**Visit note: axis builder, loading gantries**

They build the small loading axes that a large machine-tool manufacturer fits to its lathes. They need an AC servo motor with an absolute encoder, 20,000 a year. Their customer reopens the price every year, and any change at flange, shaft or plugs means a new approval. Those stay frozen, and savings must be possible behind them. Factory cost has to come in under 100 euros.

**Ratings**
- 400 W at 4000 rpm, 1.2 Nm at stall, 4.5 Nm peak.
- Amplifier: 200 V supply, 2.5 A continuous, 10 A peak.
- Shaft load: 200 N radial at the middle of the shaft end, with 50 N axial either way. Bearings to last 10,000 h at 2,000 rpm average.
- Position: 65,536 counts a turn. The turn count must survive a year unpowered on their 1.8 Ah battery.

**What it mates with**
- Flange 60 square, boss 50 h6 x 3, four 5.5 holes on a 70 circle, M5 cap screws put in from behind.
- Shaft 14 h6, plain, ending 30 from the mounting face.
- Power plug: four 1.2 pins on a 5 mm square, block 12.4 x 12.2, two M3 screws on a 22.8 x 8 diagonal.
- Encoder plug: ten 0.7 pins in rows of 3, 4 and 3, bore 11.2, claws locking under a 14 mm lip. Both plugs come from above.

**Room and surroundings**
- Motors sit side by side at 62 mm pitch. At most 135 mm behind the mounting face, 45 mm above the axis without plugs, and 1.7 kg.
- Coolant splash: IP65 with the plugs on. 0 to 40 °C, no fan.
- A failed encoder must be changed with hand tools while the motor stays bolted on.

**Our side**
We are small-motor builders. The winding shop has open-spindle machines only, nothing that threads wire into a slot. Our lathes hold no closer than a 0.017 mm band on a 50 mm diameter.

**Design reasoning**

**What the ratings ask**

400 W at 4000 rpm (419 rad/s) is 0.95 Nm, so the 1.2 Nm at stall sets the copper and the 4.5 Nm peak sets the torque path. With bearing centres 6.1 and 78 mm behind the mounting face, 200 N at 15 mm in front of it puts 200 x 93.0 / 71.9 = 259 N on the front bearing and 59 N on the rear.

**Torque in a 60 mm square without a fan**

1. The rotor is 31 mm across and 47.6 long. At 1.2 Nm its surface carries 1.2 / (2π x 0.0155² x 0.0476) = 17 kPa, a fair load for a closed magnet motor. The air gap is 0.5.
2. Eight poles, not four. The yoke carries little more than half a tooth's flux and is 2.24 thick at its thinnest, beside teeth 4.4 wide. Four poles would need about twice that yoke, and the extra 2.2 mm would come out of a coil only 6.5 deep.
3. Sixteen crowned NdFeB magnets lie on a laminated octagon in two packs, turned 7.5° apart. That is half the 15° cogging period of twelve slots and eight poles. A glass band 0.2 thick holds them.

**Coils that no needle can reach**

4. Our winders need an open coil, so the core is split. Twelve coils are wound outside, slid onto a star of teeth, and shut in by a yoke ring. Twelve loose tooth segments would also work, but then the bore depends on twelve joints. The star keeps it in one stamping. The price is some flux lost through its 0.4 mm bridges.
5. Each coil has 58 turns of 0.5 mm wire, four coils in series a phase. Resistance is 232 x 0.126 m x 0.0175 / 0.196 = 2.6 ohms. I estimate 0.6 Nm/A, so 1.2 Nm takes 2 A and 3 x 2² x 2.6 = 31 W cold. At 4000 rpm the back EMF is 0.6 / √3 x 419 = 145 V, which leaves 55 V of the 200. Resistance takes about 7 at 0.95 Nm; the inductance must be measured before release.
6. Aramid sleeves, PA6-GF30 insulators and a moulded cover part the wire from metal. An FR4 ring board joins the coils and makes the star point.

**One tube that is frame, tie and cooler**

7. The housing is extruded 6063-T6, tapped from both ends. Long tie screws would need a rear bracket thick enough to thread, and its rim is only 2 mm. A steel housing would add about 60 cm³ x 5.15 g = 0.31 kg, taking the 1.5 kg I allow to 1.8.
8. The cost aim decides extrusion over a long die casting. The extrusion gives the relieved corners and the stator's groove without cutting, while a casting 80 deep would need draft and then more boring.
9. The corners are relieved so that M5 heads clear the body by 1.0. Their 4 mm root radius leaves a 1.6 wall; a sharp root would break into the bore.
10. The yoke is shrunk in by 0.08. With 80 °C of warming, aluminium outgrows steel by 55 x 11e-6 x 80 = 0.05, more than the loosest fit grips. So a nose on the yoke sits in the groove and takes the peak: 4.5 Nm / 27.5 mm = 164 N. Over 47.6 x 0.5 of flank that is 7 MPa, where 6063-T6 yields at some 170.

**Shaft load and thrust**

11. The front bearing is a 6902, held both ways. A 6002 is 32 across and would leave under 0.4 for the hub's wall and its clearance inside the coil cover's 32.7 bore. With outward thrust and preload the 6902 sees about 0.56 x 259 + 1.7 x 120 = 349 N. From 4.3 kN that gives some 1,870 million turns, or 15,600 h at 2,000 rpm.
12. The rear 6000 floats against a wave washer of about 70 N, by estimate 56 to 83 N over the tolerances. Inward thrust of 50 N leaves the weakest 6 N, but 80 °C of warming lengthens the housing past the shaft by 80 x 11e-6 x 80 = 0.07, which at 82 N/mm takes all 6. Before release the washer must gain about 10 N; the strongest then still gives 11,300 h.
13. The C45 shaft is weakest at its ring groove, 14.3 across: 200 x 17.6 / 287 = 12 MPa. Even fourfold for the notch, and with 8 MPa of shear at peak torque, that is far below the 250 or so it bears in rotating bending. The shaft end and bearings set its size, not strength.

**An encoder that comes off**

14. A disc straight on the motor shaft would be cheapest, but it has to be centred within 0.003 under a microscope, so nobody could change it with hand tools. A bought encoder of the same length, with a coupling 20 long in front of it, would turn 118.5 into 138.5, past the 135 limit. So the encoder has its own two 6800 bearings and a hollow shaft on a 1:10 taper. It can also be improved later without touching flange or plugs. The taper alone would take it at any angle, so a 1.5 pin in the motor shaft, in line with a north pole, enters a slot in the hollow one.
15. A flat spring stops the base turning and gives in the other directions. I estimate 285 Nm/rad, so one count (0.000096 rad) takes 0.027 Nm.
16. A glass disc with tracks of 256, 255 and 240 lines gives absolute position; 256 steps in each of 256 lines make 65,536 counts.
17. The encoder housing is moulded PBT-GF30 V0. A casting would need machining and paint, which the cost aim won't carry.

**Plugs, coolant and earth**

18. Both sockets stand on top, as the sides are taken by the next motor. The power contacts' crimps hang down through a window. Above the housing, crimps and lead bends would add 11 mm to 37.7 and break the 45 limit.
19. The shaft seal's lip faces the drive end, so splash presses it shut; the bearing's shields keep the grease. Flat NBR gaskets, a rubber collar, an O-ring, potting and sealant on the bracket faces close the rest.
20. The earth lead ends under its own M3 screw on bare metal in the housing. Dry screws and bare faces bond the brackets.

**Making, at 20,000 a year**

- Laminations, balance rings and flat spring: stamped.
- Brackets and encoder base: die-cast A380, turned only at fits and faces; draft elsewhere.
- Housing: sawn, bored in one chucking, drilled, painted.
- Shaft: cold-formed blank, ends turned and ground, drilled for its pin.
- Encoder shaft: turned from 303 bar, slot milled.
- Insulators, sockets, dust ring, covers and cap: moulded, with gates set clear of close fits.
- Ring board and the encoder's two boards: FR4.
- Gaskets, collar and label: die cut.
- Bearings, seal, rings, magnets, contacts, disc, lamp, pins and screws: bought.

**Assembly and service**

1. Slide the coils on the star, press on the yoke, add cover and ring board, varnish.
2. Drop the stator into the housing at 150 °C.
3. Latch the phase leads into the power socket, screw it down, and fix the earth lead from the open rear.
4. Fit the rear bracket and wave washer.
5. Press the rotor through the front bearing in its bracket, fit ring and seal, and lead this unit in from the front.
6. Zero the finished encoder on a master motor, draw it onto its taper with its slot over the pin, screw down its spring, plug in the harness and close the cover.

To change an encoder, remove four cover screws, the plug, two spring screws and the centre screw. An M4 screw then pushes it off. The new one goes on with its slot turned to the pin.

**Check against the brief**

- 1.2 and 4.5 Nm, 400 W, current, temperature at 40 °C without a fan: to be tested. By estimate 2 A and 8 A, against 2.5 and 10.
- Bearing life of 10,000 h: met by calculation, 15,600 h, or 11,300 h with the strongest washer, once it has gained the 10 N it still lacks against 50 N of inward thrust when warm. At 4000 rpm throughout it would be half.
- 65,536 counts: to be tested. Bearing and solder tolerances may bring the optical gap to about 0.45, give or take 0.18. The lamp is unregulated, so firmware must correct for its light.
- Battery: 1.8 Ah / 0.13 mA = 13,800 h, over a year. To be tested, as it rests on firmware.
- Boss 50 h6: met by sorting. Our lathes give 49.983 to 50.000 against 49.984, so every boss is gauged and any under 49.984 is scrapped; a first run has to show how many brackets that costs. The model gives the band of the turning, so before release the drawing must ask for the full h6.
- Shaft 14 h6 ending at 30: met, 13.989 to 14.000. Four 5.5 holes on 70: met.
- Plugs: met, with 1.2 pins on a 5 square, block 12.4 x 12.2, screws 22.8 x 8; 0.7 pins in 3, 4 and 3, bore 11.2, lip 14.
- Room: met, with 118.5 of 135 behind the face, 40.5 of 45 above the axis with the cap on, and 60 wide at 62 pitch.
- Mass: met. Stator iron and housing 0.52, winding 0.17, rotor 0.40, brackets 0.09, encoder and sockets 0.10 make 1.28 kg; 1.5 of the 1.7 is allowed with leads and varnish.
- IP65: to be tested. The seal's inner section must be checked against the supplier's drawing.
- Encoder change: met. Hand tools can't write the pole offset into a new encoder, so every spare comes zeroed from our factory, and the pin fixes its angle to the magnets. Play in the slot and at the spring's screws, each on master and motor, then the bracket's screws, the stator's nose and the rotor's press add up to 2 x 0.6 + 2 x 0.25 + 0.4 + 0.2 + 0.5 = 2.8° at worst, by estimate. With four pole pairs that is 11°, and cos 11° leaves 98% of the torque.
- Savings behind flange, shaft and plugs: possible, as encoder, coils and housing can change without them.
- 100 euros: not costed; bought parts, our hours and scrap must be added up before release. Extruded housing, open-wound coils and moulded encoder housing serve it.

design.py (build123d, millimetres) builds the pieces and their assembly, and ends with product, the parts list, where each made piece names the folder of its shop programs. Its other words: bodies: what moves as one, the first standing still; joins: how the copies of a body hold; joints: a tree, each at 0 in the pose drawn; flexible: thin and springy; cables: drawn only; order: each copy with the way it comes from, and how far; show: about six seconds of the product at work; stands: false if it is held, hung or bolted down; mounted: what a wall, door or bench holds; in_place: wound, tied or threaded where it sits; carries: the load of its use; yearly: how many are made in a year; spec: the ratings, loads, sizes and flows of such a product; drives: what moves each axis; tools: tool points with their payload; tolerances: datums, sizes and fits that matter, by piece. Part 1 of 3:

FILE: design.py
"""AC servo motor, 60 mm flange, 400 W, 1.2 Nm, 4000 rpm, with an optical absolute encoder."""

import math

from build123d import *


# Pieces on the axis are built with +Z toward the rear and +Y up.
# A name that ends in _AT is a distance behind the mounting face.

# Flange 60, boss 50 h6, holes on PCD 70: the standard face of a 60 mm servo motor
FLANGE = 60
AXIS_HEIGHT = FLANGE / 2
FLANGE_T = 5.5
FLANGE_CLIP, FLANGE_EDGE = 3.3, 0.3
BOSS_D = 49.99
BOSS_H = 3
RELIEF_R, RELIEF_W, RELIEF_DEPTH = 25.55, 1, 0.2
MOUNT_PCD = 70
MOUNT_D = 5.5
TIE_X, TIE_Y = 26.5, 16
TIE_CLEAR_D = 3.4
POCKET_W, POCKET_DEPTH, POCKET_EDGE = 7, 3.2, 0.25

# Metric screws: size -> pitch
PITCH = {2: 0.4, 2.5: 0.45, 3: 0.5, 4: 0.7}
DRILL_POINT = 140
LEAD_IN = 0.4

# Tolerances, plus or minus: shoulders cut in one holding, lengths over two, stamped diameters
SHOULDER_BAND, LENGTH_BAND, YOKE_BAND, CORE_BAND = 0.03, 0.05, 0.04, 0.03

# Deep-groove ball bearings with two shields
RING_SHARE, SHIELD_GAP, BEARING_EDGE = 0.32, 0.25, 0.3

# Die castings
STOCK = 0.4
DRAFT_OUT, DRAFT_IN = 2, 4
CAST_R = 0.8
SPIGOT_H = 2.5
SPIGOT_PLAY = 0.04  # JS7/js6 on the drawn sizes
FRONT_SPIGOT_BORE, REAR_SPIGOT_BORE = 52.1, 49.4

# Mouldings
DRAFT, MOULD_R, MOULD_PLAY = 1, 0.6, 0.2
GATE_SINK = 0.5  # a gate in a close fit stands on a face that is set back by the height of its vestige

# Front bracket, inside
SEAL_D, SEAL_W, SEAL_AT = 26, 4, -2.8
SEAL_MOUTH_D, GUARD_D = 22.4, 20.8  # the seal's open side: a rubber guard on the lip covers the garter spring
SEAL_EDGE, SEAL_GRIP, OIL_FLANK, AIR_FLANK = 1.2, 0.15, 45, 25  # the lip's edge behind the seal's face; its steep flank faces the drive end
SEAL_DEPTH, SEAL_NECK_D, GUARD_T = 2.6, 17.4, 0.6
GARTER_D, GARTER_T, GARTER_OFFSET = 18.2, 1.2, 0.2
SEAL_RECESS_D, SEAL_RECESS = 23, 0.4  # the seal's back stands clear of the shaft's retaining ring
WEB_D = 24
FRONT_BEARING = (15, 28, 7)  # 6902, clearance C3
FRONT_BEARING_AT = 2.6
SEAT_PLAY = 0.01  # H7
# A bevelled ring wedges the outer ring against its shoulder; it stands two thirds of the way into its groove, and can take up 0.08 more of width
BORE_RING_D, BORE_RING_T, RING_BEVEL, RING_BEVEL_W = 29.2, 1.2, 15, 1
RING_GROOVE_D, RING_GROOVE_LEAD = 29.8, 0.2
FRONT_HUB_D, FRONT_HUB_END_AT = 31.6, 11.8
FRONT_FLOOR_AT, FRONT_WELL_D = 0.5, 46
RIBS, RIB_T, RIB_H = 6, 2, 4.7

# Housing
BODY = 59.4
TOP_FLAT, SIDE_FLAT = 38.6, 39
ROOT_R, TOP_EDGE_R, SIDE_EDGE_R = 4, 0.8, 1.6
HOUSING_L = 80
REAR_AT = FLANGE_T + HOUSING_L
STATOR_BORE, REAR_BORE = 54.92, 54  # a shrink fit for the stator
KEY_ANGLE, NOSE_W, NOSE_H, NOSE_PLAY = -75, 3, 1, 0.2  # the yoke's nose in a groove of the extrusion clocks the stator and takes its torque
WINDOW, WINDOW_R = 11.2, 2.5
TIE_TAP, COVER_TAP, BRACKET_TAP, SOCKET_TAP, EARTH_TAP = 11, 6, 7, 3.4, 5.8  # depths of thread
BRACKET_X, BRACKET_Y = 15.5, 26
EARTH_SPOT, EARTH_POCKET_D, EARTH_POCKET_DEPTH = (-14.9, 25.2), 6.4, 6.4  # a bare seat in the rear face
LUG_T, LUG_L, LUG_BARREL_D, LUG_ANGLE = 0.6, 8, 2.2, -75
LOCK_WASHER = (3.2, 6, 0.4)  # DIN 6798 A for M3

# Stator: a split core. Twelve coils are wound in the open, slid onto a star of teeth, and shut in by the yoke
SHEET_T, SHEETS = 0.35, 136
STACK_L = SHEETS * SHEET_T
STACK_AT = 14
STACK_END_AT = STACK_AT + STACK_L
STATOR_D, STATOR_ID = 55, 32
SLOTS = 12
SLOT_PITCH = 360 / SLOTS
TOOTH_W, BRIDGE_T, BRIDGE_W, SLOT_R = 4.4, 0.4, 1, 0.3
SHOE_BACK, SLOT_FLOOR, TOOTH_END = 17.2, 24.4, 25  # measured along the tooth
NOTCH_GRIP, NOTCH_PLAY, NOTCH_R = 0.015, 0.02, 0.2  # of the teeth in the yoke

# Coils: 58 turns in seven layers, where 60 have room. Each side lies in a closed paper sleeve; the shortest way from wire to iron is 2.7
TURNS, WIRE_D = 58, 0.55  # over the enamel
LINER_T, LINER_OUT, LINER_PLAY, CREASE_R = 0.2, 2.5, 0.05, 0.25
LINER_L = STACK_L + 2 * LINER_OUT
COIL_IN, COIL_OUT = SHOE_BACK + LINER_T, SLOT_FLOOR - 2 * LINER_T - LINER_PLAY
NECK_H, SADDLE_T, SADDLE_R, INSULATOR_WALL = LINER_OUT + LINER_PLAY, 0.8, 0.7, 1.1
SADDLE_H = NECK_H + SADDLE_T
FENCE_IN, FENCE_W, FENCE_H, FENCE_FOOT = 15.2, 6.8, 5.8, 1
POST_W, POST_H, PEG_D, PEG_L = 1.8, 7.5, 1.3, 3.2
TERMINAL_D, TERMINAL_L, TERMINAL_DEPTH = 0.8, 6.6, 2.5
TERMINAL_R, TERMINAL_ANGLE = 16.45, SLOT_PITCH / 4
SHIELD_AT, SHIELD_WALL, SHIELD_BORE, SHIELD_PLAY = 5.8, 0.9, 32.7, 0.3  # the cover over the front coil heads

# Connection board behind the coils
RING_BOARD_D, RING_BOARD_ID, RING_BOARD_T, RING_BOARD_FLAT = 44.6, 30, 1.6, 21.8
RING_BOARD_AT = STACK_END_AT + POST_H
TERMINAL_HOLE_D, PEG_HOLE_D, LEAD_HOLE_D, LEAD_PAD_R = 1.1, 1.5, 1.2, 20.9
FIRST_TOOTH = 255
LEAD_PAD_ANGLE = {phase: FIRST_TOOTH + k * SLOT_PITCH - TERMINAL_ANGLE for k, phase in enumerate("UVW")}

# Rotor: 8 crowned magnets on an octagon, in two packs half a cogging period apart
POLES, PACKS = 8, 2
PACK_SHEETS, PACK_L = SHEETS // PACKS, STACK_L / PACKS
SKEW = 360 / math.lcm(SLOTS, POLES) / PACKS
CORE_FLAT, CORE_BORE = 12.3, 15.94
PIP_H = 0.5
MAGNET_W, MAGNET_T, CROWN_R = 9.5, 3, 12
BAND_T = 0.2
BALANCE_D, BALANCE_T = 28.4, 2

# Shaft: end 14 h6 x 30, with a centre hole of 60 degrees
SHAFT_D, SHAFT_OUT, SHAFT_CHAMFER = 13.995, 30, 0.5
CENTRE_D, CENTRE_PILOT_D, CENTRE_DEPTH = 3.5, 1.6, 3.6
SEAT_GRIP = 0.005  # k5
TRACK_D = 14.96  # 15 h11: the bearing passes over the seal's track without scoring it
CLIP_GROOVE_D, CLIP_GROOVE_W, SHAFT_RING_T = 14.3, 1.1, 1  # DIN 471 for a 15 shaft
COLLAR_D, CORE_SEAT_D, CORE_LEAD_D, NECK_D = 18, 16, 15.5, 9
REAR_COLLAR_D, REAR_COLLAR_L = 13, 1.6
REAR_BEARING = (10, 26, 8)  # 6000, clearance C3
REAR_BEARING_AT = 74
TAPER, TAPER_D, TAPER_L = 1 / 10, 7.6, 10
TAPER_TAP = 5.5
# A pin in line with a north pole fixes the encoder's angle to the magnets; it passes through the rear bearing and the rear bracket's hole
KEY_PIN_D, KEY_PIN_L, KEY_PIN_OUT, KEY_PIN_AT = 1.5, 4, 4.6, 87.3
KEY_SLOT_PLAY, KEY_SLOT_ROOM = 0.1, 0.4  # the room lets the taper seat first

# Rear bracket
RIM_T, RIM_PROUD = 2, 0.3
REAR_HUB_D, REAR_HUB_L = 31.4, 11.5
WAVE_GAP, WAVE_D, WAVE_ID, WAVE_T, WAVE_PRESS = 1, 25.6, 21, 0.6, 0.2  # 70 N of preload with the bearings' play taken up, above the rated thrust of 50
REAR_WEB, REAR_HOLE_D, RECESS_D = 0.5, 10, 25.2
PILOT_D, PILOT_ID, PILOT_H = 50, 46, 3
EAR_PAD_R, EAR_GAP = 2.3, 0.3
COVER_CLEAR_D, CSK_D = 2.9, 5.6
GASKET_T, GASKET_GAP = 1, 0.8

# Encoder housing
COVER_AT = REAR_AT + RIM_T + GASKET_GAP
COVER_INSET, EAR_T = 0.2, 4.5
COVER_L = 25.2
EAR_R, BROW_W, BROW_L, BROW_R = 2.8, 40.8, 7, 2
COVER_TOP = BODY / 2 - COVER_INSET
COVER_WALL = 2
COVER_SECTION = [(28.6, 13.5, 1.5), (22, 13.5, 3), (21.8, 20.6, 2), (19.2, 24.2, 2), (19.2, COVER_TOP, 0.6)]  # x, y, corner radius
ROOM_SECTION = [(26.5, 11.4, 0.8), (19.8, 11.4, 0.8), (19.7, 19.9, 1), (16.9, 23.7, 0.8), (12.9, 23.7, 0.8), (12.9, 27.3, 0.8)]
DOME_D, DOME_H, DOME_R = 48, 5, 2.5  # to a length of 118.5

# Encoder socket, ten pins
PLATE_AT = 104
PLATE_W, PLATE_L, PLATE_T, PLATE_R = 37.6, 17.6, 2.1, 2
PLATE_SCREW_X, PLATE_SCREW_Y = 15.6, 6.2
PLATE_CLEAR_D, PLATE_NUT_D, PLATE_NUT_DEPTH = 2.4, 3, 4.8
SHELL_D, SHELL_ID, SHELL_H, SHELL_STEP, KEY_W = 13, 11.2, 6.5, 0.8, 1.2  # the plug's O-ring seals in the bore
LIP_D, LIP_H, LIP_LAND, LIP_RAMP = 14, 2.6, 0.5, 30  # the claws of the push-pull plug ride down the ramp and lock under the lip
PORT_D, PORT_RIM_ID, PORT_RIM_H = 11, 8.8, 1.5
O_RING, O_GROOVE_D, O_GROOVE_DEPTH = (11, 1.5), 14.9, 1.15
PIN_D, PIN_BARREL_D, PIN_PITCH, PIN_ROW, PIN_TAIL, POTTING_T = 1, 1.5, 2.2, 2, 2.2, 1.4
PIN_TIP_D, PIN_TIP_L, PIN_GRIP = 0.7, 4.5, 0.06
PIN_SPOTS = [((k - (n - 1) / 2) * PIN_PITCH, row * PIN_ROW) for row, n in ((-1, 3), (0, 4), (1, 3)) for k in range(n)]
CAP_D, CAP_H, CAP_TOP, CAP_R = 18.2, 8.9, 2.2, 0.4
CAP_GRIP, CAP_BEAD = 0.2, 0.3
TAB_AT, TAB_D, TAB_HOLE_D, TAB_TURN = 11, 4, 1.3, 196

# Power socket
SOCKET_AT = 76
SOCKET_W, SOCKET_L, SOCKET_T, SOCKET_R = 33.4, 18, 2.8, 3.5
TOWER_IN, TOWER_OUT, TOWER_L, TOWER_H, TOWER_R = 8, 15.3, 15.2, 8, 3
TOWER_HOLE_X, TOWER_HOLE_Y, TOWER_HOLE_D = 11.4, 4, 4
TOWER_CBORE_D = 4.4  # DIN 974-1 for an M2 cap screw
TOWER_SLOT_L, TOWER_SLOT_W, TOWER_SLOT_DEPTH = 3.6, 1, 4
SCREW_FLOOR, NUT_L, SOCKET_CLEAR_D = 3.3, 4, 2.3
BLOCK_W, BLOCK_L, BLOCK_H = 12.4, 12.2, 6
BLOCK_LIP, BLOCK_LIP_T = 1, 0.9
CAVITY, CAVITY_PITCH, CAVITY_KEY = 4.1, 5, 1
SKIRT_W, SKIRT_L, CHAMBER_D = 10.8, 8, 3.2  # the skirt goes down through the window: 5 or more of creepage from any contact
CAVITY_DEPTH, LANCE_ROOM_D, LANCE_ROOM_DEPTH, LEDGE_T = 4.6, 2.5, 1.6, 1.2  # the lances lie below the cavity's floor
CONTACT_TIP_D, CONTACT_TIP_L, CONTACT_D, CONTACT_BARREL_D, CONTACT_TAIL = 1.2, 4, 1.6, 2.2, 4.5
LANCE_OUT, LANCE_L, LANCE_T, CONTACT_PLAY, LATCH_PLAY = 0.35, 1.4, 0.15, 0.1, 0.15
COLLAR_W, COLLAR_T, COLLAR_TAB_D, COLLAR_TAB_OUT = 15.6, 1.5, 13, 10.3
BULGE_LIFT = 0.5  # the base bulges under the collar's tab, clear of the rear rim
PAD_W, PAD_L = 17, 16

# Encoder
ENCODER_D = 41
ENCODER_BEARING = (10, 19, 5)  # 6800
BASE_AT, BASE_LIP, BASE_LIP_ID, BASE_HUB_D, BASE_T = 86, 1, 16.2, 23, 3.5
SHIM = (16.5, 18.9, 0.5)  # between the outer rings
BASE_STEP, BEARING_SINK, BOND_PLAY = 1, 0.2, 0.02
BASE_L = BASE_LIP + 2 * ENCODER_BEARING[2] + SHIM[2] + BEARING_SINK
SPRING_BOSS_H = 3.6
SPRING_AT = REAR_AT + RIM_T + SPRING_BOSS_H
SPRING_T, SPRING_D, SPRING_ID, SPRING_EAR_D = 0.2, 32.6, 25, 4.6
SPRING_INNER_R, SPRING_OUTER_R, M2_CLEAR_D, M2_BOSS_D = 17.4, 22.7, 2.2, 4.6
LINK_W, LINK_X, LINK_END, LINK_GAP, LOBE_D = 0.8, 20.8, 11, 0.7, 48.8
HUB_AT, HUB_COLLAR_D, HUB_FLANGE_D, HUB_FLANGE_T = 86.5, 12, 13.8, 1.1
HUB_END_AT, HUB_SEAT_AT, HUB_WEB, HUB_BORE_D = 101.5, 99, 2.5, 6
JACK = 4  # an M4 screw in the web pushes the encoder off its taper
DISC_D, DISC_ID, DISC_T, TRACK_R = 26, 11.6, 1, 10.9  # the nonius disc of the iC-PN2656
DISC_PLAY, SENSOR_H, OPTICAL_GAP = 0.2, 0.9, 0.65  # the play is room to centre the disc's pattern; narrow bearings and the array's solder take from the gap
DETECTOR_T, DETECTOR_D, DETECTOR_IN, DETECTOR_W = 0.8, 37.2, 7.3, 24
DETECTOR_SCREW_X, DETECTOR_SCREW_Y = 13, 9
DOWEL_D, DOWEL_L, DOWEL_X, DOWEL_Y, DOWEL_GRIP, DOWEL_PLAY = 2.5, 4, 9.4, 9, 0.02, 0.05
HEADER_X, HEADER_PINS, HEADER_PITCH, HEADER_HOLE_D = 15.9, 9, 1.27, 0.65
JOINT_ROOM_X, JOINT_ROOM_W, JOINT_ROOM_L = 14.3, 6, 12.4
DUST_L, DUST_WALL, DUST_FLOOR_AT, DUST_SCREW_R, ACCESS_D = 9.3, 1.5, 102.5, 17, 6.6
DUST_SCREW_ANGLE, LAMP_D, LAMP_PITCH, LAMP_HOLE_D = 60, 4.7, 2.54, 0.9
LAMP_FLANGE_T, LAMP_LIFT = 0.5, 0.3  # the flange of the TO-46 can seats on the dust ring, so that its metal base stands clear of the board's lands
DUST_AT = BASE_AT + BASE_L
DISC_AT = DUST_AT + DETECTOR_T + SENSOR_H + OPTICAL_GAP
MAIN_AT, MAIN_T = DUST_AT + DUST_L, 1.2
PLUG_Y, PLUG_H, PLUG_WAYS, PLUG_PITCH, PLUG_GRIP = -12, 5.2, 6, 1, 0.06  # JST SH

# Label on the left side
LABEL_AT, LABEL_L, LABEL_H, LABEL_T, LABEL_TOP = 50, 26, 40, 0.2, 25

UP = (Align.CENTER, Align.CENTER, Align.MIN)
DOWN = (Align.CENTER, Align.CENTER, Align.MAX)


def slope(degrees):
    return math.tan(math.radians(degrees))


def polar(radius, degrees):
    return radius * math.cos(math.radians(degrees)), radius * math.sin(math.radians(degrees))


def spun(x, y, degrees):
    return tuple(Vector(x, y).rotate(Axis.Z, degrees))[:2]


def corners(x, y):
    return [(x, y), (-x, y), (-x, -y), (x, -y)]


def rounded_outline(points):
    """A face through (x, y, corner radius) points."""
    with BuildSketch(mode=Mode.PRIVATE) as outline:
        with BuildLine():
            Polyline([p[:2] for p in points], close=True)
        make_face()
        for x, y, radius in points:
            if radius:
                fillet(outline.vertices().sort_by_distance((x, y, 0))[0], radius)
    return outline.sketch


def four_ways(quarter):
    """A quarter of an outline, mirrored about both axes."""
    half = quarter + [(-x, y, r) for x, y, r in reversed(quarter)]
    return half + [(-x, -y, r) for x, y, r in half]


def turned(points):
    """A body of revolution about Z through (radius, z) or (radius, z, corner radius) points."""
    with BuildPart(mode=Mode.PRIVATE) as body:
        revolve(Plane.XZ * rounded_outline([(*p, 0)[:3] for p in points]).face(), Axis.Z)
    return body.part


def drill_depth(size, thread):
    return thread + 2 * PITCH[size]


def tapped_hole(size, thread):
    """A blind thread along +Z, with its tap-drill hole and point."""
    core, depth = (size - PITCH[size]) / 2, drill_depth(size, thread)
    return turned([(0, 0), (size / 2, 0), (size / 2, thread), (core, thread), (core, depth), (0, depth + core / slope(DRILL_POINT / 2))])


def body_outline(grow=0):
    """The square with relieved corners that housing, rear bracket and encoder housing share."""
    half, top, side = BODY / 2 + grow, TOP_FLAT / 2 + grow, SIDE_FLAT / 2 + grow
    return rounded_outline(four_ways([(half, side, SIDE_EDGE_R + grow), (top, side, ROOT_R - grow), (top, half, TOP_EDGE_R + grow)]))


def ears(radius):
    """The four corners round the encoder housing's screws."""
    with BuildSketch(mode=Mode.PRIVATE) as zones:
        with Locations(corners(TIE_X - radius + FLANGE / 8, TIE_Y - radius + FLANGE / 8)):
            RectangleRounded(FLANGE / 4, FLANGE / 4, radius)
    return zones.sketch


# ---------------------------------------------------------------- brackets and housing


def front_casting():
    """The front bracket as it leaves the die; it parts behind the flange."""
    back, lean = FLANGE_T + STOCK, slope(DRAFT_IN)
    spigot, hub_end = back + SPIGOT_H, FRONT_HUB_END_AT + STOCK
    hub_root = FRONT_HUB_D / 2 + (hub_end - FRONT_FLOOR_AT) * slope(DRAFT_OUT + 1)
    with BuildPart() as casting:
        with BuildSketch(Plane.XY.offset(back)) as square:
            Rectangle(FLANGE, FLANGE)
            chamfer(square.vertices(), FLANGE_CLIP)
        extrude(amount=-back - STOCK, taper=DRAFT_OUT)
        chamfer(casting.edges().group_by(Axis.Z)[0], STOCK + FLANGE_EDGE)
        boss, register = BOSS_D / 2 + STOCK, STATOR_D / 2 + STOCK
        add(turned([(0, -BOSS_H - STOCK), (boss, -BOSS_H - STOCK), (boss + BOSS_H * lean, -STOCK, CAST_R), (boss + 1.5, -STOCK), (boss + 1.5, 0), (0, 0)]))
        add(turned([(0, FLANGE_T), (register + 1.2, FLANGE_T), (register + 1.2, back), (register + SPIGOT_H * lean, back, CAST_R), (register, spigot),
                    (FRONT_WELL_D / 2, spigot), (FRONT_WELL_D / 2, hub_end), (0, hub_end)]))
        # the well round the bearing hub, with its ribs
        add(turned([(FRONT_HUB_D / 2, hub_end), (hub_root, FRONT_FLOOR_AT, 1.5), (FRONT_WELL_D / 2, FRONT_FLOOR_AT, 1.5),
                    (FRONT_SPIGOT_BORE / 2 - 0.25, FLANGE_T - 0.3, 1.5), (FRONT_SPIGOT_BORE / 2, spigot), (FRONT_SPIGOT_BORE / 2, hub_end)]), mode=Mode.SUBTRACT)
        with BuildSketch(Plane.XY.offset(FRONT_FLOOR_AT - 0.5)):
            with PolarLocations((FRONT_HUB_D + FRONT_SPIGOT_BORE) / 4, RIBS):
                Rectangle((FRONT_SPIGOT_BORE - FRONT_HUB_D) / 2 + 1, RIB_T + 0.6)
        extrude(amount=RIB_H, taper=DRAFT_IN)
        flanks = casting.faces(Select.LAST).filter_by(GeomType.PLANE).filter_by(lambda f: 0.01 < f.normal_at().Z < 0.2)
        fillet([edge for flank in flanks for edge in flank.edges() if edge.bounding_box().min.Z < RIB_H - 0.5], 0.6)
        # cored bore
        seal, seat, web = SEAL_D / 2 - STOCK, FRONT_BEARING[1] / 2 - STOCK, WEB_D / 2 - STOCK
        seal_floor, seat_floor = SEAL_AT + SEAL_W - STOCK, FRONT_BEARING_AT + STOCK
        add(turned([(0, -BOSS_H - STOCK), (seal + 0.1, -BOSS_H - STOCK), (seal - 0.25, seal_floor, 0.5), (web + 0.1, seal_floor), (web - 0.2, seat_floor),
                    (seat - 0.35, seat_floor, CAST_R), (seat + 0.15, hub_end), (0, hub_end)]), mode=Mode.SUBTRACT)
        # screw pockets, open to the sides; what facing leaves of the bevel breaks their mouths
        floor = POCKET_W - 0.6
        mouth = floor + 2 * (POCKET_DEPTH - POCKET_EDGE) * slope(DRAFT_IN + 1)
        for x, y in corners(TIE_X + POCKET_W / 2, TIE_Y):
            for z, width in ((POCKET_DEPTH, floor), (POCKET_EDGE, mouth), (-STOCK, mouth + 2 * (POCKET_EDGE + STOCK))):
                with BuildSketch(Plane.XY.offset(z)):
                    with Locations((x, y)):
                        SlotCenterToCenter(POCKET_W, width)
            loft(ruled=True, mode=Mode.SUBTRACT)
        with Locations((0, 0, -STOCK)):
            with PolarLocations(MOUNT_PCD / 2, 4, 45):
                Cone(MOUNT_D / 2 - 0.25, MOUNT_D / 2 - 0.7, back + STOCK, align=UP, mode=Mode.SUBTRACT)
    return casting.part


BORE_RING_AT = FRONT_BEARING_AT + FRONT_BEARING[2]


def bevel_at(radius):
    """The rear flank of the bore ring and of its groove."""
    return BORE_RING_AT + BORE_RING_T - (radius - BORE_RING_D / 2 + RING_BEVEL_W) * slope(RING_BEVEL)


def front_bore():
    """Seal seat, web, bearing seat and ring groove, from front to rear: (radius, z)."""
    seal, seat, floor, groove = SEAL_D / 2, (FRONT_BEARING[1] + SEAT_PLAY) / 2, RING_GROOVE_D / 2, BORE_RING_AT - RING_GROOVE_LEAD
    return [(seal + 0.2, -BOSS_H), (seal, -BOSS_H + LEAD_IN), (seal, SEAL_AT + SEAL_W), (WEB_D / 2, SEAL_AT + SEAL_W),
            (WEB_D / 2, FRONT_BEARING_AT), (seat, FRONT_BEARING_AT), (seat, groove), (floor, groove),
            (floor, bevel_at(floor)), (seat, bevel_at(seat)), (seat, FRONT_HUB_END_AT - LEAD_IN), (seat + LEAD_IN, FRONT_HUB_END_AT)]


def make_front_bracket():
    boss, spigot, end = BOSS_D / 2, (STATOR_BORE - SPIGOT_PLAY) / 2, FLANGE_T + SPIGOT_H
    with BuildPart() as bracket:
        add(front_casting())
        add(turned([(boss - LEAD_IN, -BOSS_H), (boss, -BOSS_H + LEAD_IN), (boss, 0), (FLANGE, 0), (FLANGE, FLANGE_T),
                    (spigot, FLANGE_T), (spigot, end - LEAD_IN), (spigot - LEAD_IN, end), (FRONT_WELL_D / 2 - 3, end),
                    (FRONT_WELL_D / 2 - 3, FRONT_HUB_END_AT), *reversed(front_bore())]), mode=Mode.INTERSECT)
        with BuildSketch():
            Circle(RELIEF_R + RELIEF_W / 2)
            Circle(RELIEF_R - RELIEF_W / 2, mode=Mode.SUBTRACT)
        extrude(amount=RELIEF_DEPTH, mode=Mode.SUBTRACT)
        with PolarLocations(MOUNT_PCD / 2, 4, 45):
            Hole(MOUNT_D / 2)
        with Locations(corners(TIE_X, TIE_Y)):
            Hole(TIE_CLEAR_D / 2)
        # the flange's rear edge and both mouths of the mounting holes are broken
        back = bracket.faces().filter_by(Plane.XY).filter_by_position(Axis.Z, FLANGE_T - 0.01, FLANGE_T + 0.01).sort_by(SortBy.AREA)[-1]
        mouths = bracket.edges().filter_by(GeomType.CIRCLE).filter_by(lambda e: abs(e.radius - MOUNT_D / 2) < 0.01)
        chamfer(back.outer_wire().edges() + mouths, FLANGE_EDGE)
    return bracket.part


def housing_bore():
    """From front to rear: (radius, z). The stator stops on the step."""
    step = STACK_END_AT - FLANGE_T
    return [(STATOR_BORE / 2 + LEAD_IN, 0), (STATOR_BORE / 2, LEAD_IN), (STATOR_BORE / 2, step), (REAR_BORE / 2, step),
            (REAR_BORE / 2, HOUSING_L - LEAD_IN), (REAR_BORE / 2 + LEAD_IN, HOUSING_L)]


SOCKET_SCREWS = [(-TOWER_HOLE_X, TOWER_HOLE_Y), (TOWER_HOLE_X, -TOWER_HOLE_Y)]
SOCKET_NUTS = [(-x, y) for x, y in SOCKET_SCREWS]
# the earth screw has the fourth corner, so the rear bracket goes on one way only
BRACKET_SCREWS = [(BRACKET_X, BRACKET_Y), (-BRACKET_X, -BRACKET_Y), (BRACKET_X, -BRACKET_Y)]


def key_groove():
    with BuildSketch(mode=Mode.PRIVATE) as groove:
        with PolarLocations(STATOR_D / 2 + NOSE_H + NOSE_PLAY, 1, KEY_ANGLE):
            RectangleRounded(NOSE_W + 1, NOSE_W + NOSE_PLAY, 0.4, align=(Align.MAX, Align.CENTER))
    return groove.sketch


def make_housing():
    top = Plane((0, BODY / 2, SOCKET_AT - FLANGE_T), x_dir=(-1, 0, 0), z_dir=(0, 1, 0))
    with BuildPart() as housing:
        extrude(body_outline() - key_groove(), amount=HOUSING_L)
        add(turned([(0, 0), *housing_bore(), (0, HOUSING_L)]), mode=Mode.SUBTRACT)
        with BuildSketch(top):
            RectangleRounded(WINDOW, WINDOW, WINDOW_R)
        extrude(amount=-BODY / 4, mode=Mode.SUBTRACT)
        with Locations([top.location * Location(spot, (180, 0, 0)) for spot in SOCKET_SCREWS]):
            add(tapped_hole(2, SOCKET_TAP), mode=Mode.SUBTRACT)
        with Locations(corners(TIE_X, TIE_Y)):
            add(tapped_hole(3, TIE_TAP), mode=Mode.SUBTRACT)
        with Locations((*EARTH_SPOT, HOUSING_L)):
            Hole(EARTH_POCKET_D / 2, EARTH_POCKET_DEPTH)
        for spots, z, size, depth in ((corners(TIE_X, TIE_Y), HOUSING_L, 2.5, COVER_TAP), (BRACKET_SCREWS, HOUSING_L, 2.5, BRACKET_TAP),
                                      ([EARTH_SPOT], HOUSING_L - EARTH_POCKET_DEPTH, 3, EARTH_TAP)):
            with Locations([Location((x, y, z), (180, 0, 0)) for x, y in spots]):
                add(tapped_hole(size, depth), mode=Mode.SUBTRACT)
    return housing.part


REAR_SEAT_FLOOR = REAR_BEARING_AT + REAR_BEARING[2] + WAVE_GAP - REAR_AT
SPRING_BOSSES = [(SPRING_OUTER_R, 0), (-SPRING_OUTER_R, 0)]


def rear_casting():
    """The rear bracket as it leaves the die; it parts in front of the rim."""
    lean, spigot, hub_end = slope(DRAFT_IN), -SPIGOT_H - STOCK, -REAR_HUB_L - STOCK
    hub_root = REAR_HUB_D / 2 + REAR_HUB_L * slope(DRAFT_OUT + 1)
    with BuildPart() as casting:
        extrude(Pos(0, 0, -STOCK) * body_outline(RIM_PROUD), amount=STOCK + RIM_T + GASKET_GAP, taper=DRAFT_OUT)
        # the gasket's bed lies between four pads, on which the encoder housing's ears stop
        with BuildSketch(Plane.XY.offset(RIM_T)):
            Circle(FLANGE)
            add(ears(EAR_PAD_R), mode=Mode.SUBTRACT)
        extrude(amount=GASKET_GAP, mode=Mode.SUBTRACT)
        add(turned([(0, hub_end), (REAR_HUB_D / 2, hub_end), (hub_root, -REAR_WEB, CAST_R), (REAR_SPIGOT_BORE / 2 - 0.3, -REAR_WEB, CAST_R), (REAR_SPIGOT_BORE / 2, spigot),
                    (REAR_BORE / 2 + STOCK, spigot), (REAR_BORE / 2 + STOCK + SPIGOT_H * lean, -STOCK, CAST_R), (REAR_BORE / 2 + 1.6, -STOCK),
                    (REAR_BORE / 2 + 1.6, 0), (0, 0)]))
        add(turned([(PILOT_ID / 2 - 1.5, 1), (PILOT_D / 2 + 1, 1), (PILOT_D / 2 + 1, RIM_T), (PILOT_D / 2, RIM_T, 0.5), (PILOT_D / 2 - 0.15, RIM_T + PILOT_H, 0.5),
                    (PILOT_ID / 2, RIM_T + PILOT_H), (PILOT_ID / 2 - 0.3, RIM_T, CAST_R), (PILOT_ID / 2 - 1.5, RIM_T)]))
        with Locations((0, 0, RIM_T)):
            with Locations([(x * 0.98, y) for x, y in SPRING_BOSSES]):
                Cone(M2_BOSS_D / 2 + 0.3, M2_BOSS_D / 2, SPRING_BOSS_H, align=UP)
        seat, floor = REAR_BEARING[1] / 2 - STOCK, REAR_SEAT_FLOOR - STOCK
        add(turned([(0, hub_end), (seat + 0.15, hub_end), (seat - 0.35, floor, CAST_R), (REAR_HOLE_D / 2 + 0.25, floor), (REAR_HOLE_D / 2, -STOCK),
                    (RECESS_D / 2 - 0.25, -STOCK, CAST_R), (RECESS_D / 2, RIM_T), (0, RIM_T)]), mode=Mode.SUBTRACT)
    return casting.part


def rear_bore():
    seat = (REAR_BEARING[1] + SEAT_PLAY) / 2
    return [(seat + LEAD_IN, -REAR_HUB_L), (seat, -REAR_HUB_L + LEAD_IN), (seat, REAR_SEAT_FLOOR), (0, REAR_SEAT_FLOOR)]


def make_rear_bracket():
    spigot, clear = (REAR_BORE - SPIGOT_PLAY) / 2, REAR_HUB_D / 2 + 0.9
    with BuildPart() as bracket:
        add(rear_casting())
        add(turned([*reversed(rear_bore()), (clear, -REAR_HUB_L), (clear, -SPIGOT_H), (spigot - LEAD_IN, -SPIGOT_H), (spigot, -SPIGOT_H + LEAD_IN),
                    (spigot, 0), (FLANGE, 0), (FLANGE, REAR_HUB_L), (0, REAR_HUB_L)]), mode=Mode.INTERSECT)
        with Locations(corners(TIE_X, TIE_Y)):
            Hole(COVER_CLEAR_D / 2)
        with Locations((0, 0, RIM_T)):
            with Locations(BRACKET_SCREWS):
                CounterSinkHole(COVER_CLEAR_D / 2, CSK_D / 2, RIM_T + 1, counter_sink_angle=90)
        with Locations(SPRING_BOSSES):
            Hole(2 / 2)
    return bracket.part


def make_housing_gasket():
    with BuildPart() as gasket:
        with BuildSketch():
            add(body_outline(0.1))
            add(ears(EAR_PAD_R + EAR_GAP), mode=Mode.SUBTRACT)
            Circle(PILOT_D / 2 + 0.3, mode=Mode.SUBTRACT)
        extrude(amount=GASKET_T)
    return gasket.part


def make_label():
    with BuildPart() as label:
        with BuildSketch():
            RectangleRounded(LABEL_L, LABEL_H, 1)
        extrude(amount=LABEL_T)
    return label.part


# ---------------------------------------------------------------- stator


TOOTH_ANGLES = [SLOT_PITCH * (k + 0.5) for k in range(SLOTS)]
TERMINAL_SPOTS = [polar(TERMINAL_R, way * TERMINAL_ANGLE) for way in (-1, 1)]
PEG_R = TERMINAL_SPOTS[0][0]


def star_points():
    """Twelve teeth, the first along +X, and the bridges that close the slots at the bore: (x, y)."""
    side = [(TOOTH_END, TOOTH_W / 2), (SHOE_BACK, TOOTH_W / 2), spun(STATOR_ID / 2 + BRIDGE_T, -BRIDGE_W / 2, SLOT_PITCH / 2)]
    tooth = [(x, -y) for x, y in reversed(side)] + side
    return [spun(*p, k * SLOT_PITCH) for k in range(SLOTS) for p in tooth]


def make_stator_lamination():
    with BuildPart() as lamination:
        with BuildSketch() as star:
            Polygon(star_points(), align=None)
            fillet(star.vertices(), SLOT_R)
            Circle(STATOR_ID / 2, mode=Mode.SUBTRACT)
        extrude(amount=SHEET_T)
    return lamination.part


def make_yoke_lamination():
    """Its nose and the first notch lie along +X."""
    with BuildPart() as lamination:
        with BuildSketch():
            Circle(STATOR_D / 2)
            with Locations((STATOR_D / 2, 0)):
                RectangleRounded(2 * NOSE_H, NOSE_W, 0.4)
            RegularPolygon(SLOT_FLOOR, SLOTS, major_radius=False, rotation=SLOT_PITCH / 2, mode=Mode.SUBTRACT)
            with PolarLocations(TOOTH_END - NOTCH_GRIP, SLOTS):
                RectangleRounded(TOOTH_W / 2, TOOTH_W + NOTCH_PLAY, NOTCH_R, align=(Align.MAX, Align.CENTER), mode=Mode.SUBTRACT)
        extrude(amount=SHEET_T)
    return lamination.part


def saddle(start):
    """It stands on the tooth's end between the two liners. Its rounded head lies over their edges, and the wire bends round it."""
    length = COIL_OUT + LINER_T - start
    with BuildPart(mode=Mode.PRIVATE) as block:
        with Locations((start + length / 2, 0, NECK_H)):
            Box(length, TOOTH_W + 2 * LINER_T, SADDLE_T, align=UP)
            fillet(block.edges().filter_by(Axis.X).group_by(Axis.Z)[-1], SADDLE_R)
            Box(length, TOOTH_W, NECK_H, align=DOWN)
        with BuildSketch():
            with Locations((start + length / 2, 0)):
                RectangleRounded(length - 2 * INSULATOR_WALL, TOOTH_W - 2 * INSULATOR_WALL, MOULD_R)
        extrude(amount=SADDLE_H - INSULATOR_WALL, taper=DRAFT, mode=Mode.SUBTRACT)
    return block.part


def make_front_insulator():
    return saddle(COIL_IN)


def make_end_insulator():
    """At the rear of each coil. Its fence is moulded round the two terminal pins, and carries the post and peg for the connection board."""
    with BuildPart() as insulator:
        add(saddle(SHOE_BACK))
        with Locations((SHOE_BACK, 0)):
            Box(FENCE_FOOT, FENCE_W, NECK_H, align=(Align.MAX, Align.CENTER, Align.MIN))
        with BuildSketch(Plane.XY.offset(NECK_H)):
            with Locations(((FENCE_IN + COIL_IN) / 2, 0)):
                Rectangle(COIL_IN - FENCE_IN, FENCE_W)
        extrude(amount=FENCE_H - NECK_H, taper=DRAFT * 0.6)
        with Locations((PEG_R, 0, POST_H)):
            Box(POST_W, POST_W, POST_H - FENCE_H, align=DOWN)
            Cone(PEG_D / 2 + 0.03, PEG_D / 2, PEG_L, align=UP)
        chamfer(insulator.edges().sort_by(Axis.Z)[-1], 0.3)
        with Locations([(x, y, FENCE_H - TERMINAL_DEPTH) for x, y in TERMINAL_SPOTS]):
            add(make_terminal_pin(), mode=Mode.SUBTRACT)
    return insulator.part


def make_terminal_pin():
    with BuildPart(mode=Mode.PRIVATE) as pin:
        Cylinder(TERMINAL_D / 2, TERMINAL_L, align=UP)
        chamfer(pin.edges().filter_by(GeomType.CIRCLE), TERMINAL_D * 0.3)
    return pin.part


def slot_middle(at, less):
    """How far from the tooth's centre line a face lies that stands back by less from the middle of the slot."""
    return at * slope(SLOT_PITCH / 2) - less / math.cos(math.radians(SLOT_PITCH / 2))


def liner_path():
    """The liner's outer face, beside a tooth along +X: once round the coil's side, and lapped over the whole floor of the slot."""
    under, over = COIL_OUT + LINER_T, SLOT_FLOOR - LINER_PLAY / 2
    return [(under, slot_middle(under, 2 * LINER_T)), (under, TOOTH_W / 2), (SHOE_BACK, TOOTH_W / 2),
            (SHOE_BACK, slot_middle(SHOE_BACK, LINER_PLAY)), (over, slot_middle(over, LINER_PLAY)), (over, TOOTH_W / 2 + LINER_T)]


def make_slot_liner():
    with BuildPart() as liner:
        with BuildSketch():
            with BuildLine():
                FilletPolyline(liner_path(), radius=CREASE_R)
                offset(amount=LINER_T, side=Side.LEFT)
            make_face()
        extrude(amount=LINER_L / 2, both=True)
    return liner.part


def make_coil():
    bore, core, wrap = TOOTH_W + 2 * LINER_T, STACK_L + 2 * SADDLE_H, STACK_L / 2 + FENCE_H
    with BuildPart() as coil:
        for at in (COIL_IN, COIL_OUT):
            build = slot_middle(at, LINER_PLAY + LINER_T) - bore / 2
            with BuildSketch(Plane.YZ.offset(at)):
                RectangleRounded(bore + 2 * build, core + 2 * build, SADDLE_R + build)
        loft(ruled=True)
        with BuildSketch(Plane.YZ):
            RectangleRounded(bore, core, SADDLE_R)
        extrude(amount=STATOR_D / 2, mode=Mode.SUBTRACT)
        # start and finish of the wire, each wrapped twice round its terminal pin
        with BuildSketch(Plane.YZ.offset(PEG_R)):
            with Locations([(y, wrap + WIRE_D * 0.6) for _, y in TERMINAL_SPOTS]):
                Circle(WIRE_D / 2)
        extrude(amount=(COIL_OUT - COIL_IN) * 0.9)
        with Locations([(x, y, wrap) for x, y in TERMINAL_SPOTS]):
            Cylinder(TERMINAL_D / 2 + WIRE_D, 2 * WIRE_D, align=UP)
            Hole(TERMINAL_D / 2)
    return coil.part


SHIELD_L, SHIELD_STOP = STACK_AT - SHIELD_AT, FLANGE_T + SPIGOT_H + SHIELD_PLAY - SHIELD_AT
SHIELD_FLAT = STATOR_D / 2 - MOULD_PLAY - GATE_SINK


def make_coil_cover():
    """A trough between the front coil heads and the bracket. Its flange, behind the spigot, is the stator's stop toward the front."""
    lean, bore, rim = SHIELD_L * slope(DRAFT * 0.8), SHIELD_BORE / 2, STATOR_D / 2 - MOULD_PLAY
    pilot, room, wall = FRONT_SPIGOT_BORE / 2 - MOULD_PLAY, SLOT_FLOOR + 1, SHIELD_WALL
    with BuildPart() as cover:
        add(turned([(bore + lean, 0), (pilot - 0.45, 0, MOULD_R), (pilot, SHIELD_STOP), (rim, SHIELD_STOP), (rim, SHIELD_STOP + SHIELD_WALL),
                    (room + wall + lean, SHIELD_STOP + SHIELD_WALL, MOULD_R / 2), (room + wall, SHIELD_L), (room, SHIELD_L), (room - lean, SHIELD_STOP + SHIELD_WALL, 1),
                    (pilot - 1.25, SHIELD_WALL, MOULD_R), (bore + wall + lean, SHIELD_WALL, MOULD_R), (bore + wall, SHIELD_L), (bore, SHIELD_L)]))
        split(bisect_by=Plane.XZ.offset(SHIELD_FLAT), keep=Keep.BOTTOM)  # the gate's flat on the flange
    return cover.part


def make_connection_board():
    with BuildPart() as board:
        with BuildSketch():
            Circle(RING_BOARD_D / 2)
            Circle(RING_BOARD_ID / 2, mode=Mode.SUBTRACT)
            split(bisect_by=Plane.XZ.offset(-RING_BOARD_FLAT))  # the flat lies under the power socket
        extrude(amount=RING_BOARD_T)
        with PolarLocations(TERMINAL_R, 2 * SLOTS, TERMINAL_ANGLE):
            Hole(TERMINAL_HOLE_D / 2)
        with PolarLocations(PEG_R, SLOTS, TOOTH_ANGLES[0]):
            Hole(PEG_HOLE_D / 2)
        with Locations([polar(LEAD_PAD_R, angle) for angle in LEAD_PAD_ANGLE.values()]):
            Hole(LEAD_HOLE_D / 2)
    return board.part


# ---------------------------------------------------------------- rotor

CORE_SEAT_AT, CORE_SEAT_END_AT = STACK_AT - BALANCE_T, STACK_END_AT + BALANCE_T
REAR_COLLAR_AT, SHAFT_END_AT = REAR_BEARING_AT - REAR_COLLAR_L, REAR_AT + TAPER_L
KEY_PIN_SEAT = Location((0, KEY_PIN_OUT, KEY_PIN_AT), (90, 0, 0))  # from its outer end toward the axis


def taper_radius(at):
    return (TAPER_D - (at - REAR_AT) * TAPER) / 2


def shaft_front():
    """From the drive end to the collar: (radius, z)."""
    end, track, seat, collar_at = SHAFT_D / 2, TRACK_D / 2, (FRONT_BEARING[0] + SEAT_GRIP) / 2, FRONT_BEARING_AT + FRONT_BEARING[2]
    return [(end - SHAFT_CHAMFER, -SHAFT_OUT), (end, -SHAFT_OUT + SHAFT_CHAMFER), (end, -BOSS_H), (track - 0.15, -BOSS_H), (track, -BOSS_H + LEAD_IN),
            (track, FRONT_BEARING_AT - SHAFT_RING_T), (seat, FRONT_BEARING_AT - 0.1), (seat, collar_at), (COLLAR_D / 2, collar_at), (COLLAR_D / 2, CORE_SEAT_AT)]


def shaft_rear():
    """From the collar to the encoder's taper: (radius, z)."""
    core, seat, seat_end = CORE_SEAT_D / 2, (REAR_BEARING[0] + SEAT_GRIP) / 2, REAR_BEARING_AT + REAR_BEARING[2]
    tip = taper_radius(SHAFT_END_AT)
    return [(core, CORE_SEAT_AT), (core, CORE_SEAT_END_AT), (CORE_LEAD_D / 2, CORE_SEAT_END_AT + 0.8), (CORE_LEAD_D / 2, REAR_COLLAR_AT), (REAR_COLLAR_D / 2, REAR_COLLAR_AT),
            (REAR_COLLAR_D / 2, REAR_BEARING_AT), (seat, REAR_BEARING_AT), (seat, seat_end), (NECK_D / 2, seat_end + 1), (NECK_D / 2, REAR_AT),
            (TAPER_D / 2, REAR_AT), (taper_radius(SHAFT_END_AT - 0.3), SHAFT_END_AT - 0.3), (tip - 0.3, SHAFT_END_AT)]


def make_shaft():
    pilot = CENTRE_PILOT_D / 2
    with BuildPart() as shaft:
        add(turned([(0, -SHAFT_OUT), *shaft_front(), *shaft_rear(), (0, SHAFT_END_AT)]))
        with BuildSketch(Plane.XY.offset(FRONT_BEARING_AT)):
            Circle(COLLAR_D / 2)
            Circle(CLIP_GROOVE_D / 2, mode=Mode.SUBTRACT)
        extrude(amount=-CLIP_GROOVE_W, mode=Mode.SUBTRACT)
        with Locations((0, 0, -SHAFT_OUT)):
            add(turned([(0, 0), (CENTRE_D / 2, 0), (pilot, (CENTRE_D / 2 - pilot) / slope(30)), (pilot, CENTRE_DEPTH),
                        (0, CENTRE_DEPTH + pilot / slope(DRILL_POINT / 2))]), mode=Mode.SUBTRACT)
        with Locations(Location((0, 0, SHAFT_END_AT), (180, 0, 0))):
            add(tapped_hole(3, TAPER_TAP), mode=Mode.SUBTRACT)
            Cone(CENTRE_D / 2, 0, CENTRE_D / 2 / slope(30), align=UP, mode=Mode.SUBTRACT)
        with Locations(KEY_PIN_SEAT):
            Cylinder((KEY_PIN_D - DOWEL_GRIP) / 2, KEY_PIN_L + 0.2, align=UP, mode=Mode.SUBTRACT)
    return shaft.part

def core_points():
    """An octagon with a pip at each corner that places the magnets: (x, y)."""
    half, tip = MAGNET_W / 2 + 0.05, CORE_FLAT + PIP_H
    pole = [(tip, -half), (CORE_FLAT, -half), (CORE_FLAT, half), (tip, half)]
    return [spun(*p, k * 360 / POLES) for k in range(POLES) for p in pole]


def make_rotor_lamination():
    with BuildPart() as lamination:
        with BuildSketch():
            Polygon(core_points(), align=None)
            Circle(CORE_BORE / 2, mode=Mode.SUBTRACT)
        extrude(amount=SHEET_T)
    return lamination.part


def make_magnet():
    with BuildPart() as magnet:
        with BuildSketch():
            with Locations((MAGNET_T - CROWN_R, 0)):
                Circle(CROWN_R)
            Rectangle(2 * MAGNET_T, MAGNET_W, align=(Align.MIN, Align.CENTER), mode=Mode.INTERSECT)
        extrude(amount=PACK_L)
    return magnet.part


def ring(bore, outside, width):
    with BuildPart() as part:
        with BuildSketch():
            Circle(outside / 2)
            Circle(bore / 2, mode=Mode.SUBTRACT)
        extrude(amount=width)
    return part.part


def make_magnet_band():
    return ring(2 * (CORE_FLAT + MAGNET_T), 2 * (CORE_FLAT + MAGNET_T + BAND_T), STACK_L)


def make_balance_ring():
    return ring(CORE_BORE, BALANCE_D, BALANCE_T)


# ---------------------------------------------------------------- bearings, rings and seal


def inner_ring(bore, outside, width):
    return ring(bore, bore + RING_SHARE * (outside - bore), width)


def outer_ring(bore, outside, width):
    """With the balls, the cage and both shields."""
    with BuildPart() as outer:
        add(ring(bore + RING_SHARE * (outside - bore) + 2 * SHIELD_GAP, outside, width))
        chamfer(outer.edges().filter_by(GeomType.CIRCLE).group_by(SortBy.RADIUS)[-1], BEARING_EDGE)
    return outer.part


def make_front_bearing_inner():
    return inner_ring(*FRONT_BEARING)


def make_front_bearing_outer():
    return outer_ring(*FRONT_BEARING)


def make_rear_bearing_inner():
    return inner_ring(*REAR_BEARING)


def make_rear_bearing_outer():
    return outer_ring(*REAR_BEARING)


def make_encoder_bearing_inner():
    return inner_ring(*ENCODER_BEARING)


def make_encoder_bearing_outer():
    return outer_ring(*ENCODER_BEARING)


def make_bearing_shim():
    return ring(*SHIM)


def retaining_ring(groove_d, back, lug, eye, thickness, way):
    """With two lugs, on a shaft (way 1) or in a bore (way -1)."""
    with BuildPart() as clip:
        with BuildSketch():
            rims = [(0, groove_d / 2), (-way * back / 4, groove_d / 2 + way * back * 0.75)]
            for (centre, radius), mode in zip(rims[::-way], (Mode.ADD, Mode.SUBTRACT)):
                with Locations((0, centre)):
                    Circle(radius, mode=mode)
            with PolarLocations(groove_d / 2 + way * (lug / 2 + 0.1), 2, 74, 32, endpoint=True):
                Circle(lug / 2)
                Circle(eye / 2, mode=Mode.SUBTRACT)
            Polygon((0, 0), polar(groove_d, 86), polar(groove_d, 94), align=None, mode=Mode.SUBTRACT)
        extrude(amount=thickness)
    return clip.part


def make_shaft_ring():
    return retaining_ring(CLIP_GROOVE_D, 2.2, 3.6, 1.7, SHAFT_RING_T, 1)


def make_bore_ring():
    rim = RING_GROOVE_D / 2
    with BuildPart() as clip:
        add(retaining_ring(BORE_RING_D, 2.9, 4.2, 2, BORE_RING_T, -1))
        add(turned([(0, 0), (rim, 0), (rim, bevel_at(rim) - BORE_RING_AT), (BORE_RING_D / 2 - RING_BEVEL_W, BORE_RING_T), (0, BORE_RING_T)]), mode=Mode.INTERSECT)
    return clip.part


def make_wave_washer():
    rise = (WAVE_GAP + WAVE_PRESS - WAVE_T) / 2
    with BuildPart() as washer:
        rims = [Edge.make_spline([(*polar(d / 2, a), rise * (1 - math.cos(math.radians(3 * a)))) for a in range(0, 360, 10)], periodic=True) for d in (WAVE_ID, WAVE_D)]
        add(Solid.extrude(Face.make_surface_from_curves(*rims), (0, 0, WAVE_T)))
    return washer.part


def make_shaft_seal():
    """Lip and garter spring face the drive end, so that oil and water press the lip shut. The lip is drawn into the shaft; the heel behind it keeps its grease."""
    outside, shaft = SEAL_D / 2, FRONT_BEARING[0] / 2
    lip, heel, back = shaft - SEAL_GRIP, shaft + 0.1, SEAL_W - SEAL_RECESS
    with BuildPart() as seal:
        add(turned([(outside, 0.2), (outside - 0.2, 0), (lip + SEAL_EDGE * slope(OIL_FLANK), 0), (lip, SEAL_EDGE),
                    (lip + (SEAL_DEPTH - SEAL_EDGE) * slope(AIR_FLANK), SEAL_DEPTH), (heel, back - LEAD_IN - 0.2), (heel, back - LEAD_IN), (heel + 2 * LEAD_IN, back),
                    (SEAL_RECESS_D / 2, back), (SEAL_RECESS_D / 2, SEAL_W), (outside - 0.3, SEAL_W), (outside, SEAL_W - 0.6)]))
        # the spring's chamber, open to the drive end round the guard
        add(turned([(SEAL_MOUTH_D / 2, 0), (SEAL_MOUTH_D / 2, SEAL_DEPTH), (SEAL_NECK_D / 2, SEAL_DEPTH), (SEAL_NECK_D / 2, GUARD_T),
                    (GUARD_D / 2, GUARD_T), (GUARD_D / 2, 0)]), mode=Mode.SUBTRACT)
        with Locations((0, 0, SEAL_EDGE + GARTER_OFFSET)):
            Torus(GARTER_D / 2, GARTER_T / 2)
    return seal.part


# ---------------------------------------------------------------- power socket (built upright, on the housing's top)

CONTACT_SPOTS = corners(CAVITY_PITCH / 2, CAVITY_PITCH / 2)
CAVITY_FLOOR = BLOCK_H - GASKET_GAP - CAVITY_DEPTH
LEDGE = CAVITY_FLOOR - LANCE_ROOM_DEPTH - LEDGE_T
LIP_FRONT = BLOCK_L / 2 + BLOCK_LIP - GATE_SINK


def make_socket_base():
    with BuildPart() as base:
        with BuildSketch():
            RectangleRounded(SOCKET_W, SOCKET_L, SOCKET_R)
        extrude(amount=SOCKET_T, taper=DRAFT)
        with Locations((0, COLLAR_TAB_OUT - COLLAR_TAB_D / 2, SOCKET_T)):
            Cylinder(COLLAR_TAB_D / 2, SOCKET_T - BULGE_LIFT, align=DOWN)
        fillet(base.edges().group_by(Axis.Z)[-1], 0.6)
        for side in (1, -1):
            outline = [(TOWER_IN, -TOWER_L / 2, 0.3), (TOWER_OUT, -TOWER_L / 2, TOWER_R), (TOWER_OUT, TOWER_L / 2, TOWER_R), (TOWER_IN, TOWER_L / 2, 0.3)]
            with BuildSketch(Plane.XY.offset(SOCKET_T)):
                add(rounded_outline([(side * x, side * y, r) for x, y, r in outline]))
            extrude(amount=TOWER_H - SOCKET_T, taper=DRAFT)
        # from below: the gasket's bed, the insert's lip and the insert
        for width, length, depth in ((PAD_W + 0.4, PAD_L + 0.4, GASKET_GAP), (BLOCK_W + 2 * BLOCK_LIP + MOULD_PLAY, BLOCK_L + 2 * BLOCK_LIP + MOULD_PLAY, GASKET_GAP + BLOCK_LIP_T),
                                     (BLOCK_W + MOULD_PLAY, BLOCK_L + MOULD_PLAY, SOCKET_T)):
            with BuildSketch():
                RectangleRounded(width, length, 0.4)
            extrude(amount=depth, mode=Mode.SUBTRACT)
        with Locations((0, 0, TOWER_H)):
            with Locations(SOCKET_SCREWS):
                Cone(TOWER_CBORE_D / 2, TOWER_CBORE_D / 2 + 0.06, TOWER_H - SCREW_FLOOR, align=DOWN, mode=Mode.SUBTRACT)
                Hole(SOCKET_CLEAR_D / 2)
            with Locations(SOCKET_NUTS):
                Hole(TOWER_HOLE_D / 2, NUT_L + 1)
        with BuildSketch(Plane.XY.offset(TOWER_H)):
            with Locations((TOWER_HOLE_X, 0), (-TOWER_HOLE_X, 0)):
                Rectangle(TOWER_SLOT_L, TOWER_SLOT_W + 0.1)
        extrude(amount=-TOWER_SLOT_DEPTH, taper=DRAFT * 0.6, mode=Mode.SUBTRACT)
    return base.part


def make_socket_insert():
    height = BLOCK_H - GASKET_GAP
    with BuildPart() as insert:
        with BuildSketch():
            with Locations((0, -LIP_FRONT)):  # the lip's front edge carries the gate
                RectangleRounded(BLOCK_W + 2 * BLOCK_LIP, LIP_FRONT + BLOCK_L / 2 + BLOCK_LIP, 0.5, align=(Align.CENTER, Align.MIN))
        extrude(amount=BLOCK_LIP_T)
        with BuildSketch():
            RectangleRounded(BLOCK_W, BLOCK_L, 0.5)
        extrude(amount=height, taper=DRAFT * 0.6)
        with BuildSketch():
            RectangleRounded(SKIRT_W, SKIRT_W, WINDOW_R - 0.1)
        extrude(amount=-SKIRT_L, taper=DRAFT * 0.6)
        chamfer(insert.edges().group_by(Axis.Z)[0], LEAD_IN)
        # the front cavities are keyed, so that the plug goes in one way only
        with BuildSketch(Plane.XY.offset(height)) as cavities:
            with Locations(CONTACT_SPOTS):
                Rectangle(CAVITY, CAVITY)
            chamfer(cavities.vertices().group_by(Axis.Y)[0], CAVITY_KEY)
        extrude(amount=-CAVITY_DEPTH, taper=DRAFT * 0.6, mode=Mode.SUBTRACT)
        # each contact latches on a ledge, with its crimp in a chamber of its own
        with Locations(CONTACT_SPOTS):
            add(turned([(0, CAVITY_FLOOR), (LANCE_ROOM_D / 2, CAVITY_FLOOR), (LANCE_ROOM_D / 2, LEDGE + LEDGE_T), ((CONTACT_D + CONTACT_PLAY) / 2, LEDGE + LEDGE_T),
                        ((CONTACT_D + CONTACT_PLAY) / 2, LEDGE), (CHAMBER_D / 2 - 0.1, LEDGE), (CHAMBER_D / 2, -SKIRT_L), (0, -SKIRT_L)]), mode=Mode.SUBTRACT)
    return insert.part


def make_socket_collar():
    with BuildPart() as collar:
        with BuildSketch():
            RectangleRounded(COLLAR_W, COLLAR_W, 0.5)
            with Locations((0, COLLAR_TAB_OUT - COLLAR_TAB_D / 2)):
                Circle(COLLAR_TAB_D / 2)
            RectangleRounded(BLOCK_W - 0.2, BLOCK_L - 0.2, 0.5, mode=Mode.SUBTRACT)
        extrude(amount=COLLAR_T)
    return collar.part


def make_socket_gasket():
    """It seals the window's rim round the insert's skirt, and touches nothing live."""
    with BuildPart() as gasket:
        with BuildSketch():
            RectangleRounded(PAD_W, PAD_L, 0.5)
            RectangleRounded(SKIRT_W, SKIRT_W, WINDOW_R - 0.1, mode=Mode.SUBTRACT)
        extrude(amount=GASKET_T)
    return gasket.part


def make_power_contact():
    """A crimp pin of rolled strip. Its shoulder lies on z = 0, over the wire crimp and the insulation grip; two lances spring out behind the ledge."""
    body, foot, root = LEDGE_T + LATCH_PLAY, CONTACT_D / 2 + LANCE_OUT, CONTACT_TIP_D / 2
    barrel, grip = CONTACT_BARREL_D / 2, CONTACT_TAIL * 0.6
    with BuildPart() as pin:
        add(turned([(0, -CONTACT_TAIL), (barrel, -CONTACT_TAIL), (barrel, -grip), (CONTACT_D / 2, -grip), (CONTACT_D / 2, -0.5), (barrel, -0.5), (barrel, 0),
                    (CONTACT_D / 2, 0), (CONTACT_D / 2, body), (0, body)]))
        Cylinder(root, CAVITY_FLOOR - LEDGE + CONTACT_TIP_L, align=UP)
        fillet(pin.edges().sort_by(Axis.Z)[-1], CONTACT_TIP_D * 0.4)
        with BuildSketch(Plane.XZ):
            Polygon((foot - LANCE_T, body), (foot, body), (root - 0.05, body + LANCE_L), (root - 0.05 - LANCE_T, body + LANCE_L), align=None)
            mirror(about=Plane.YZ)
        extrude(amount=CONTACT_TIP_D / 4, both=True)
    return pin.part


def heat_set_insert(size, outside):
    with BuildPart() as nut:
        Cylinder(outside / 2, NUT_L, align=DOWN)
        Hole(size / 2)
    return nut.part


def make_brass_insert():
    return heat_set_insert(3, TOWER_HOLE_D)


def make_plate_insert():
    return heat_set_insert(2, PLATE_NUT_D)
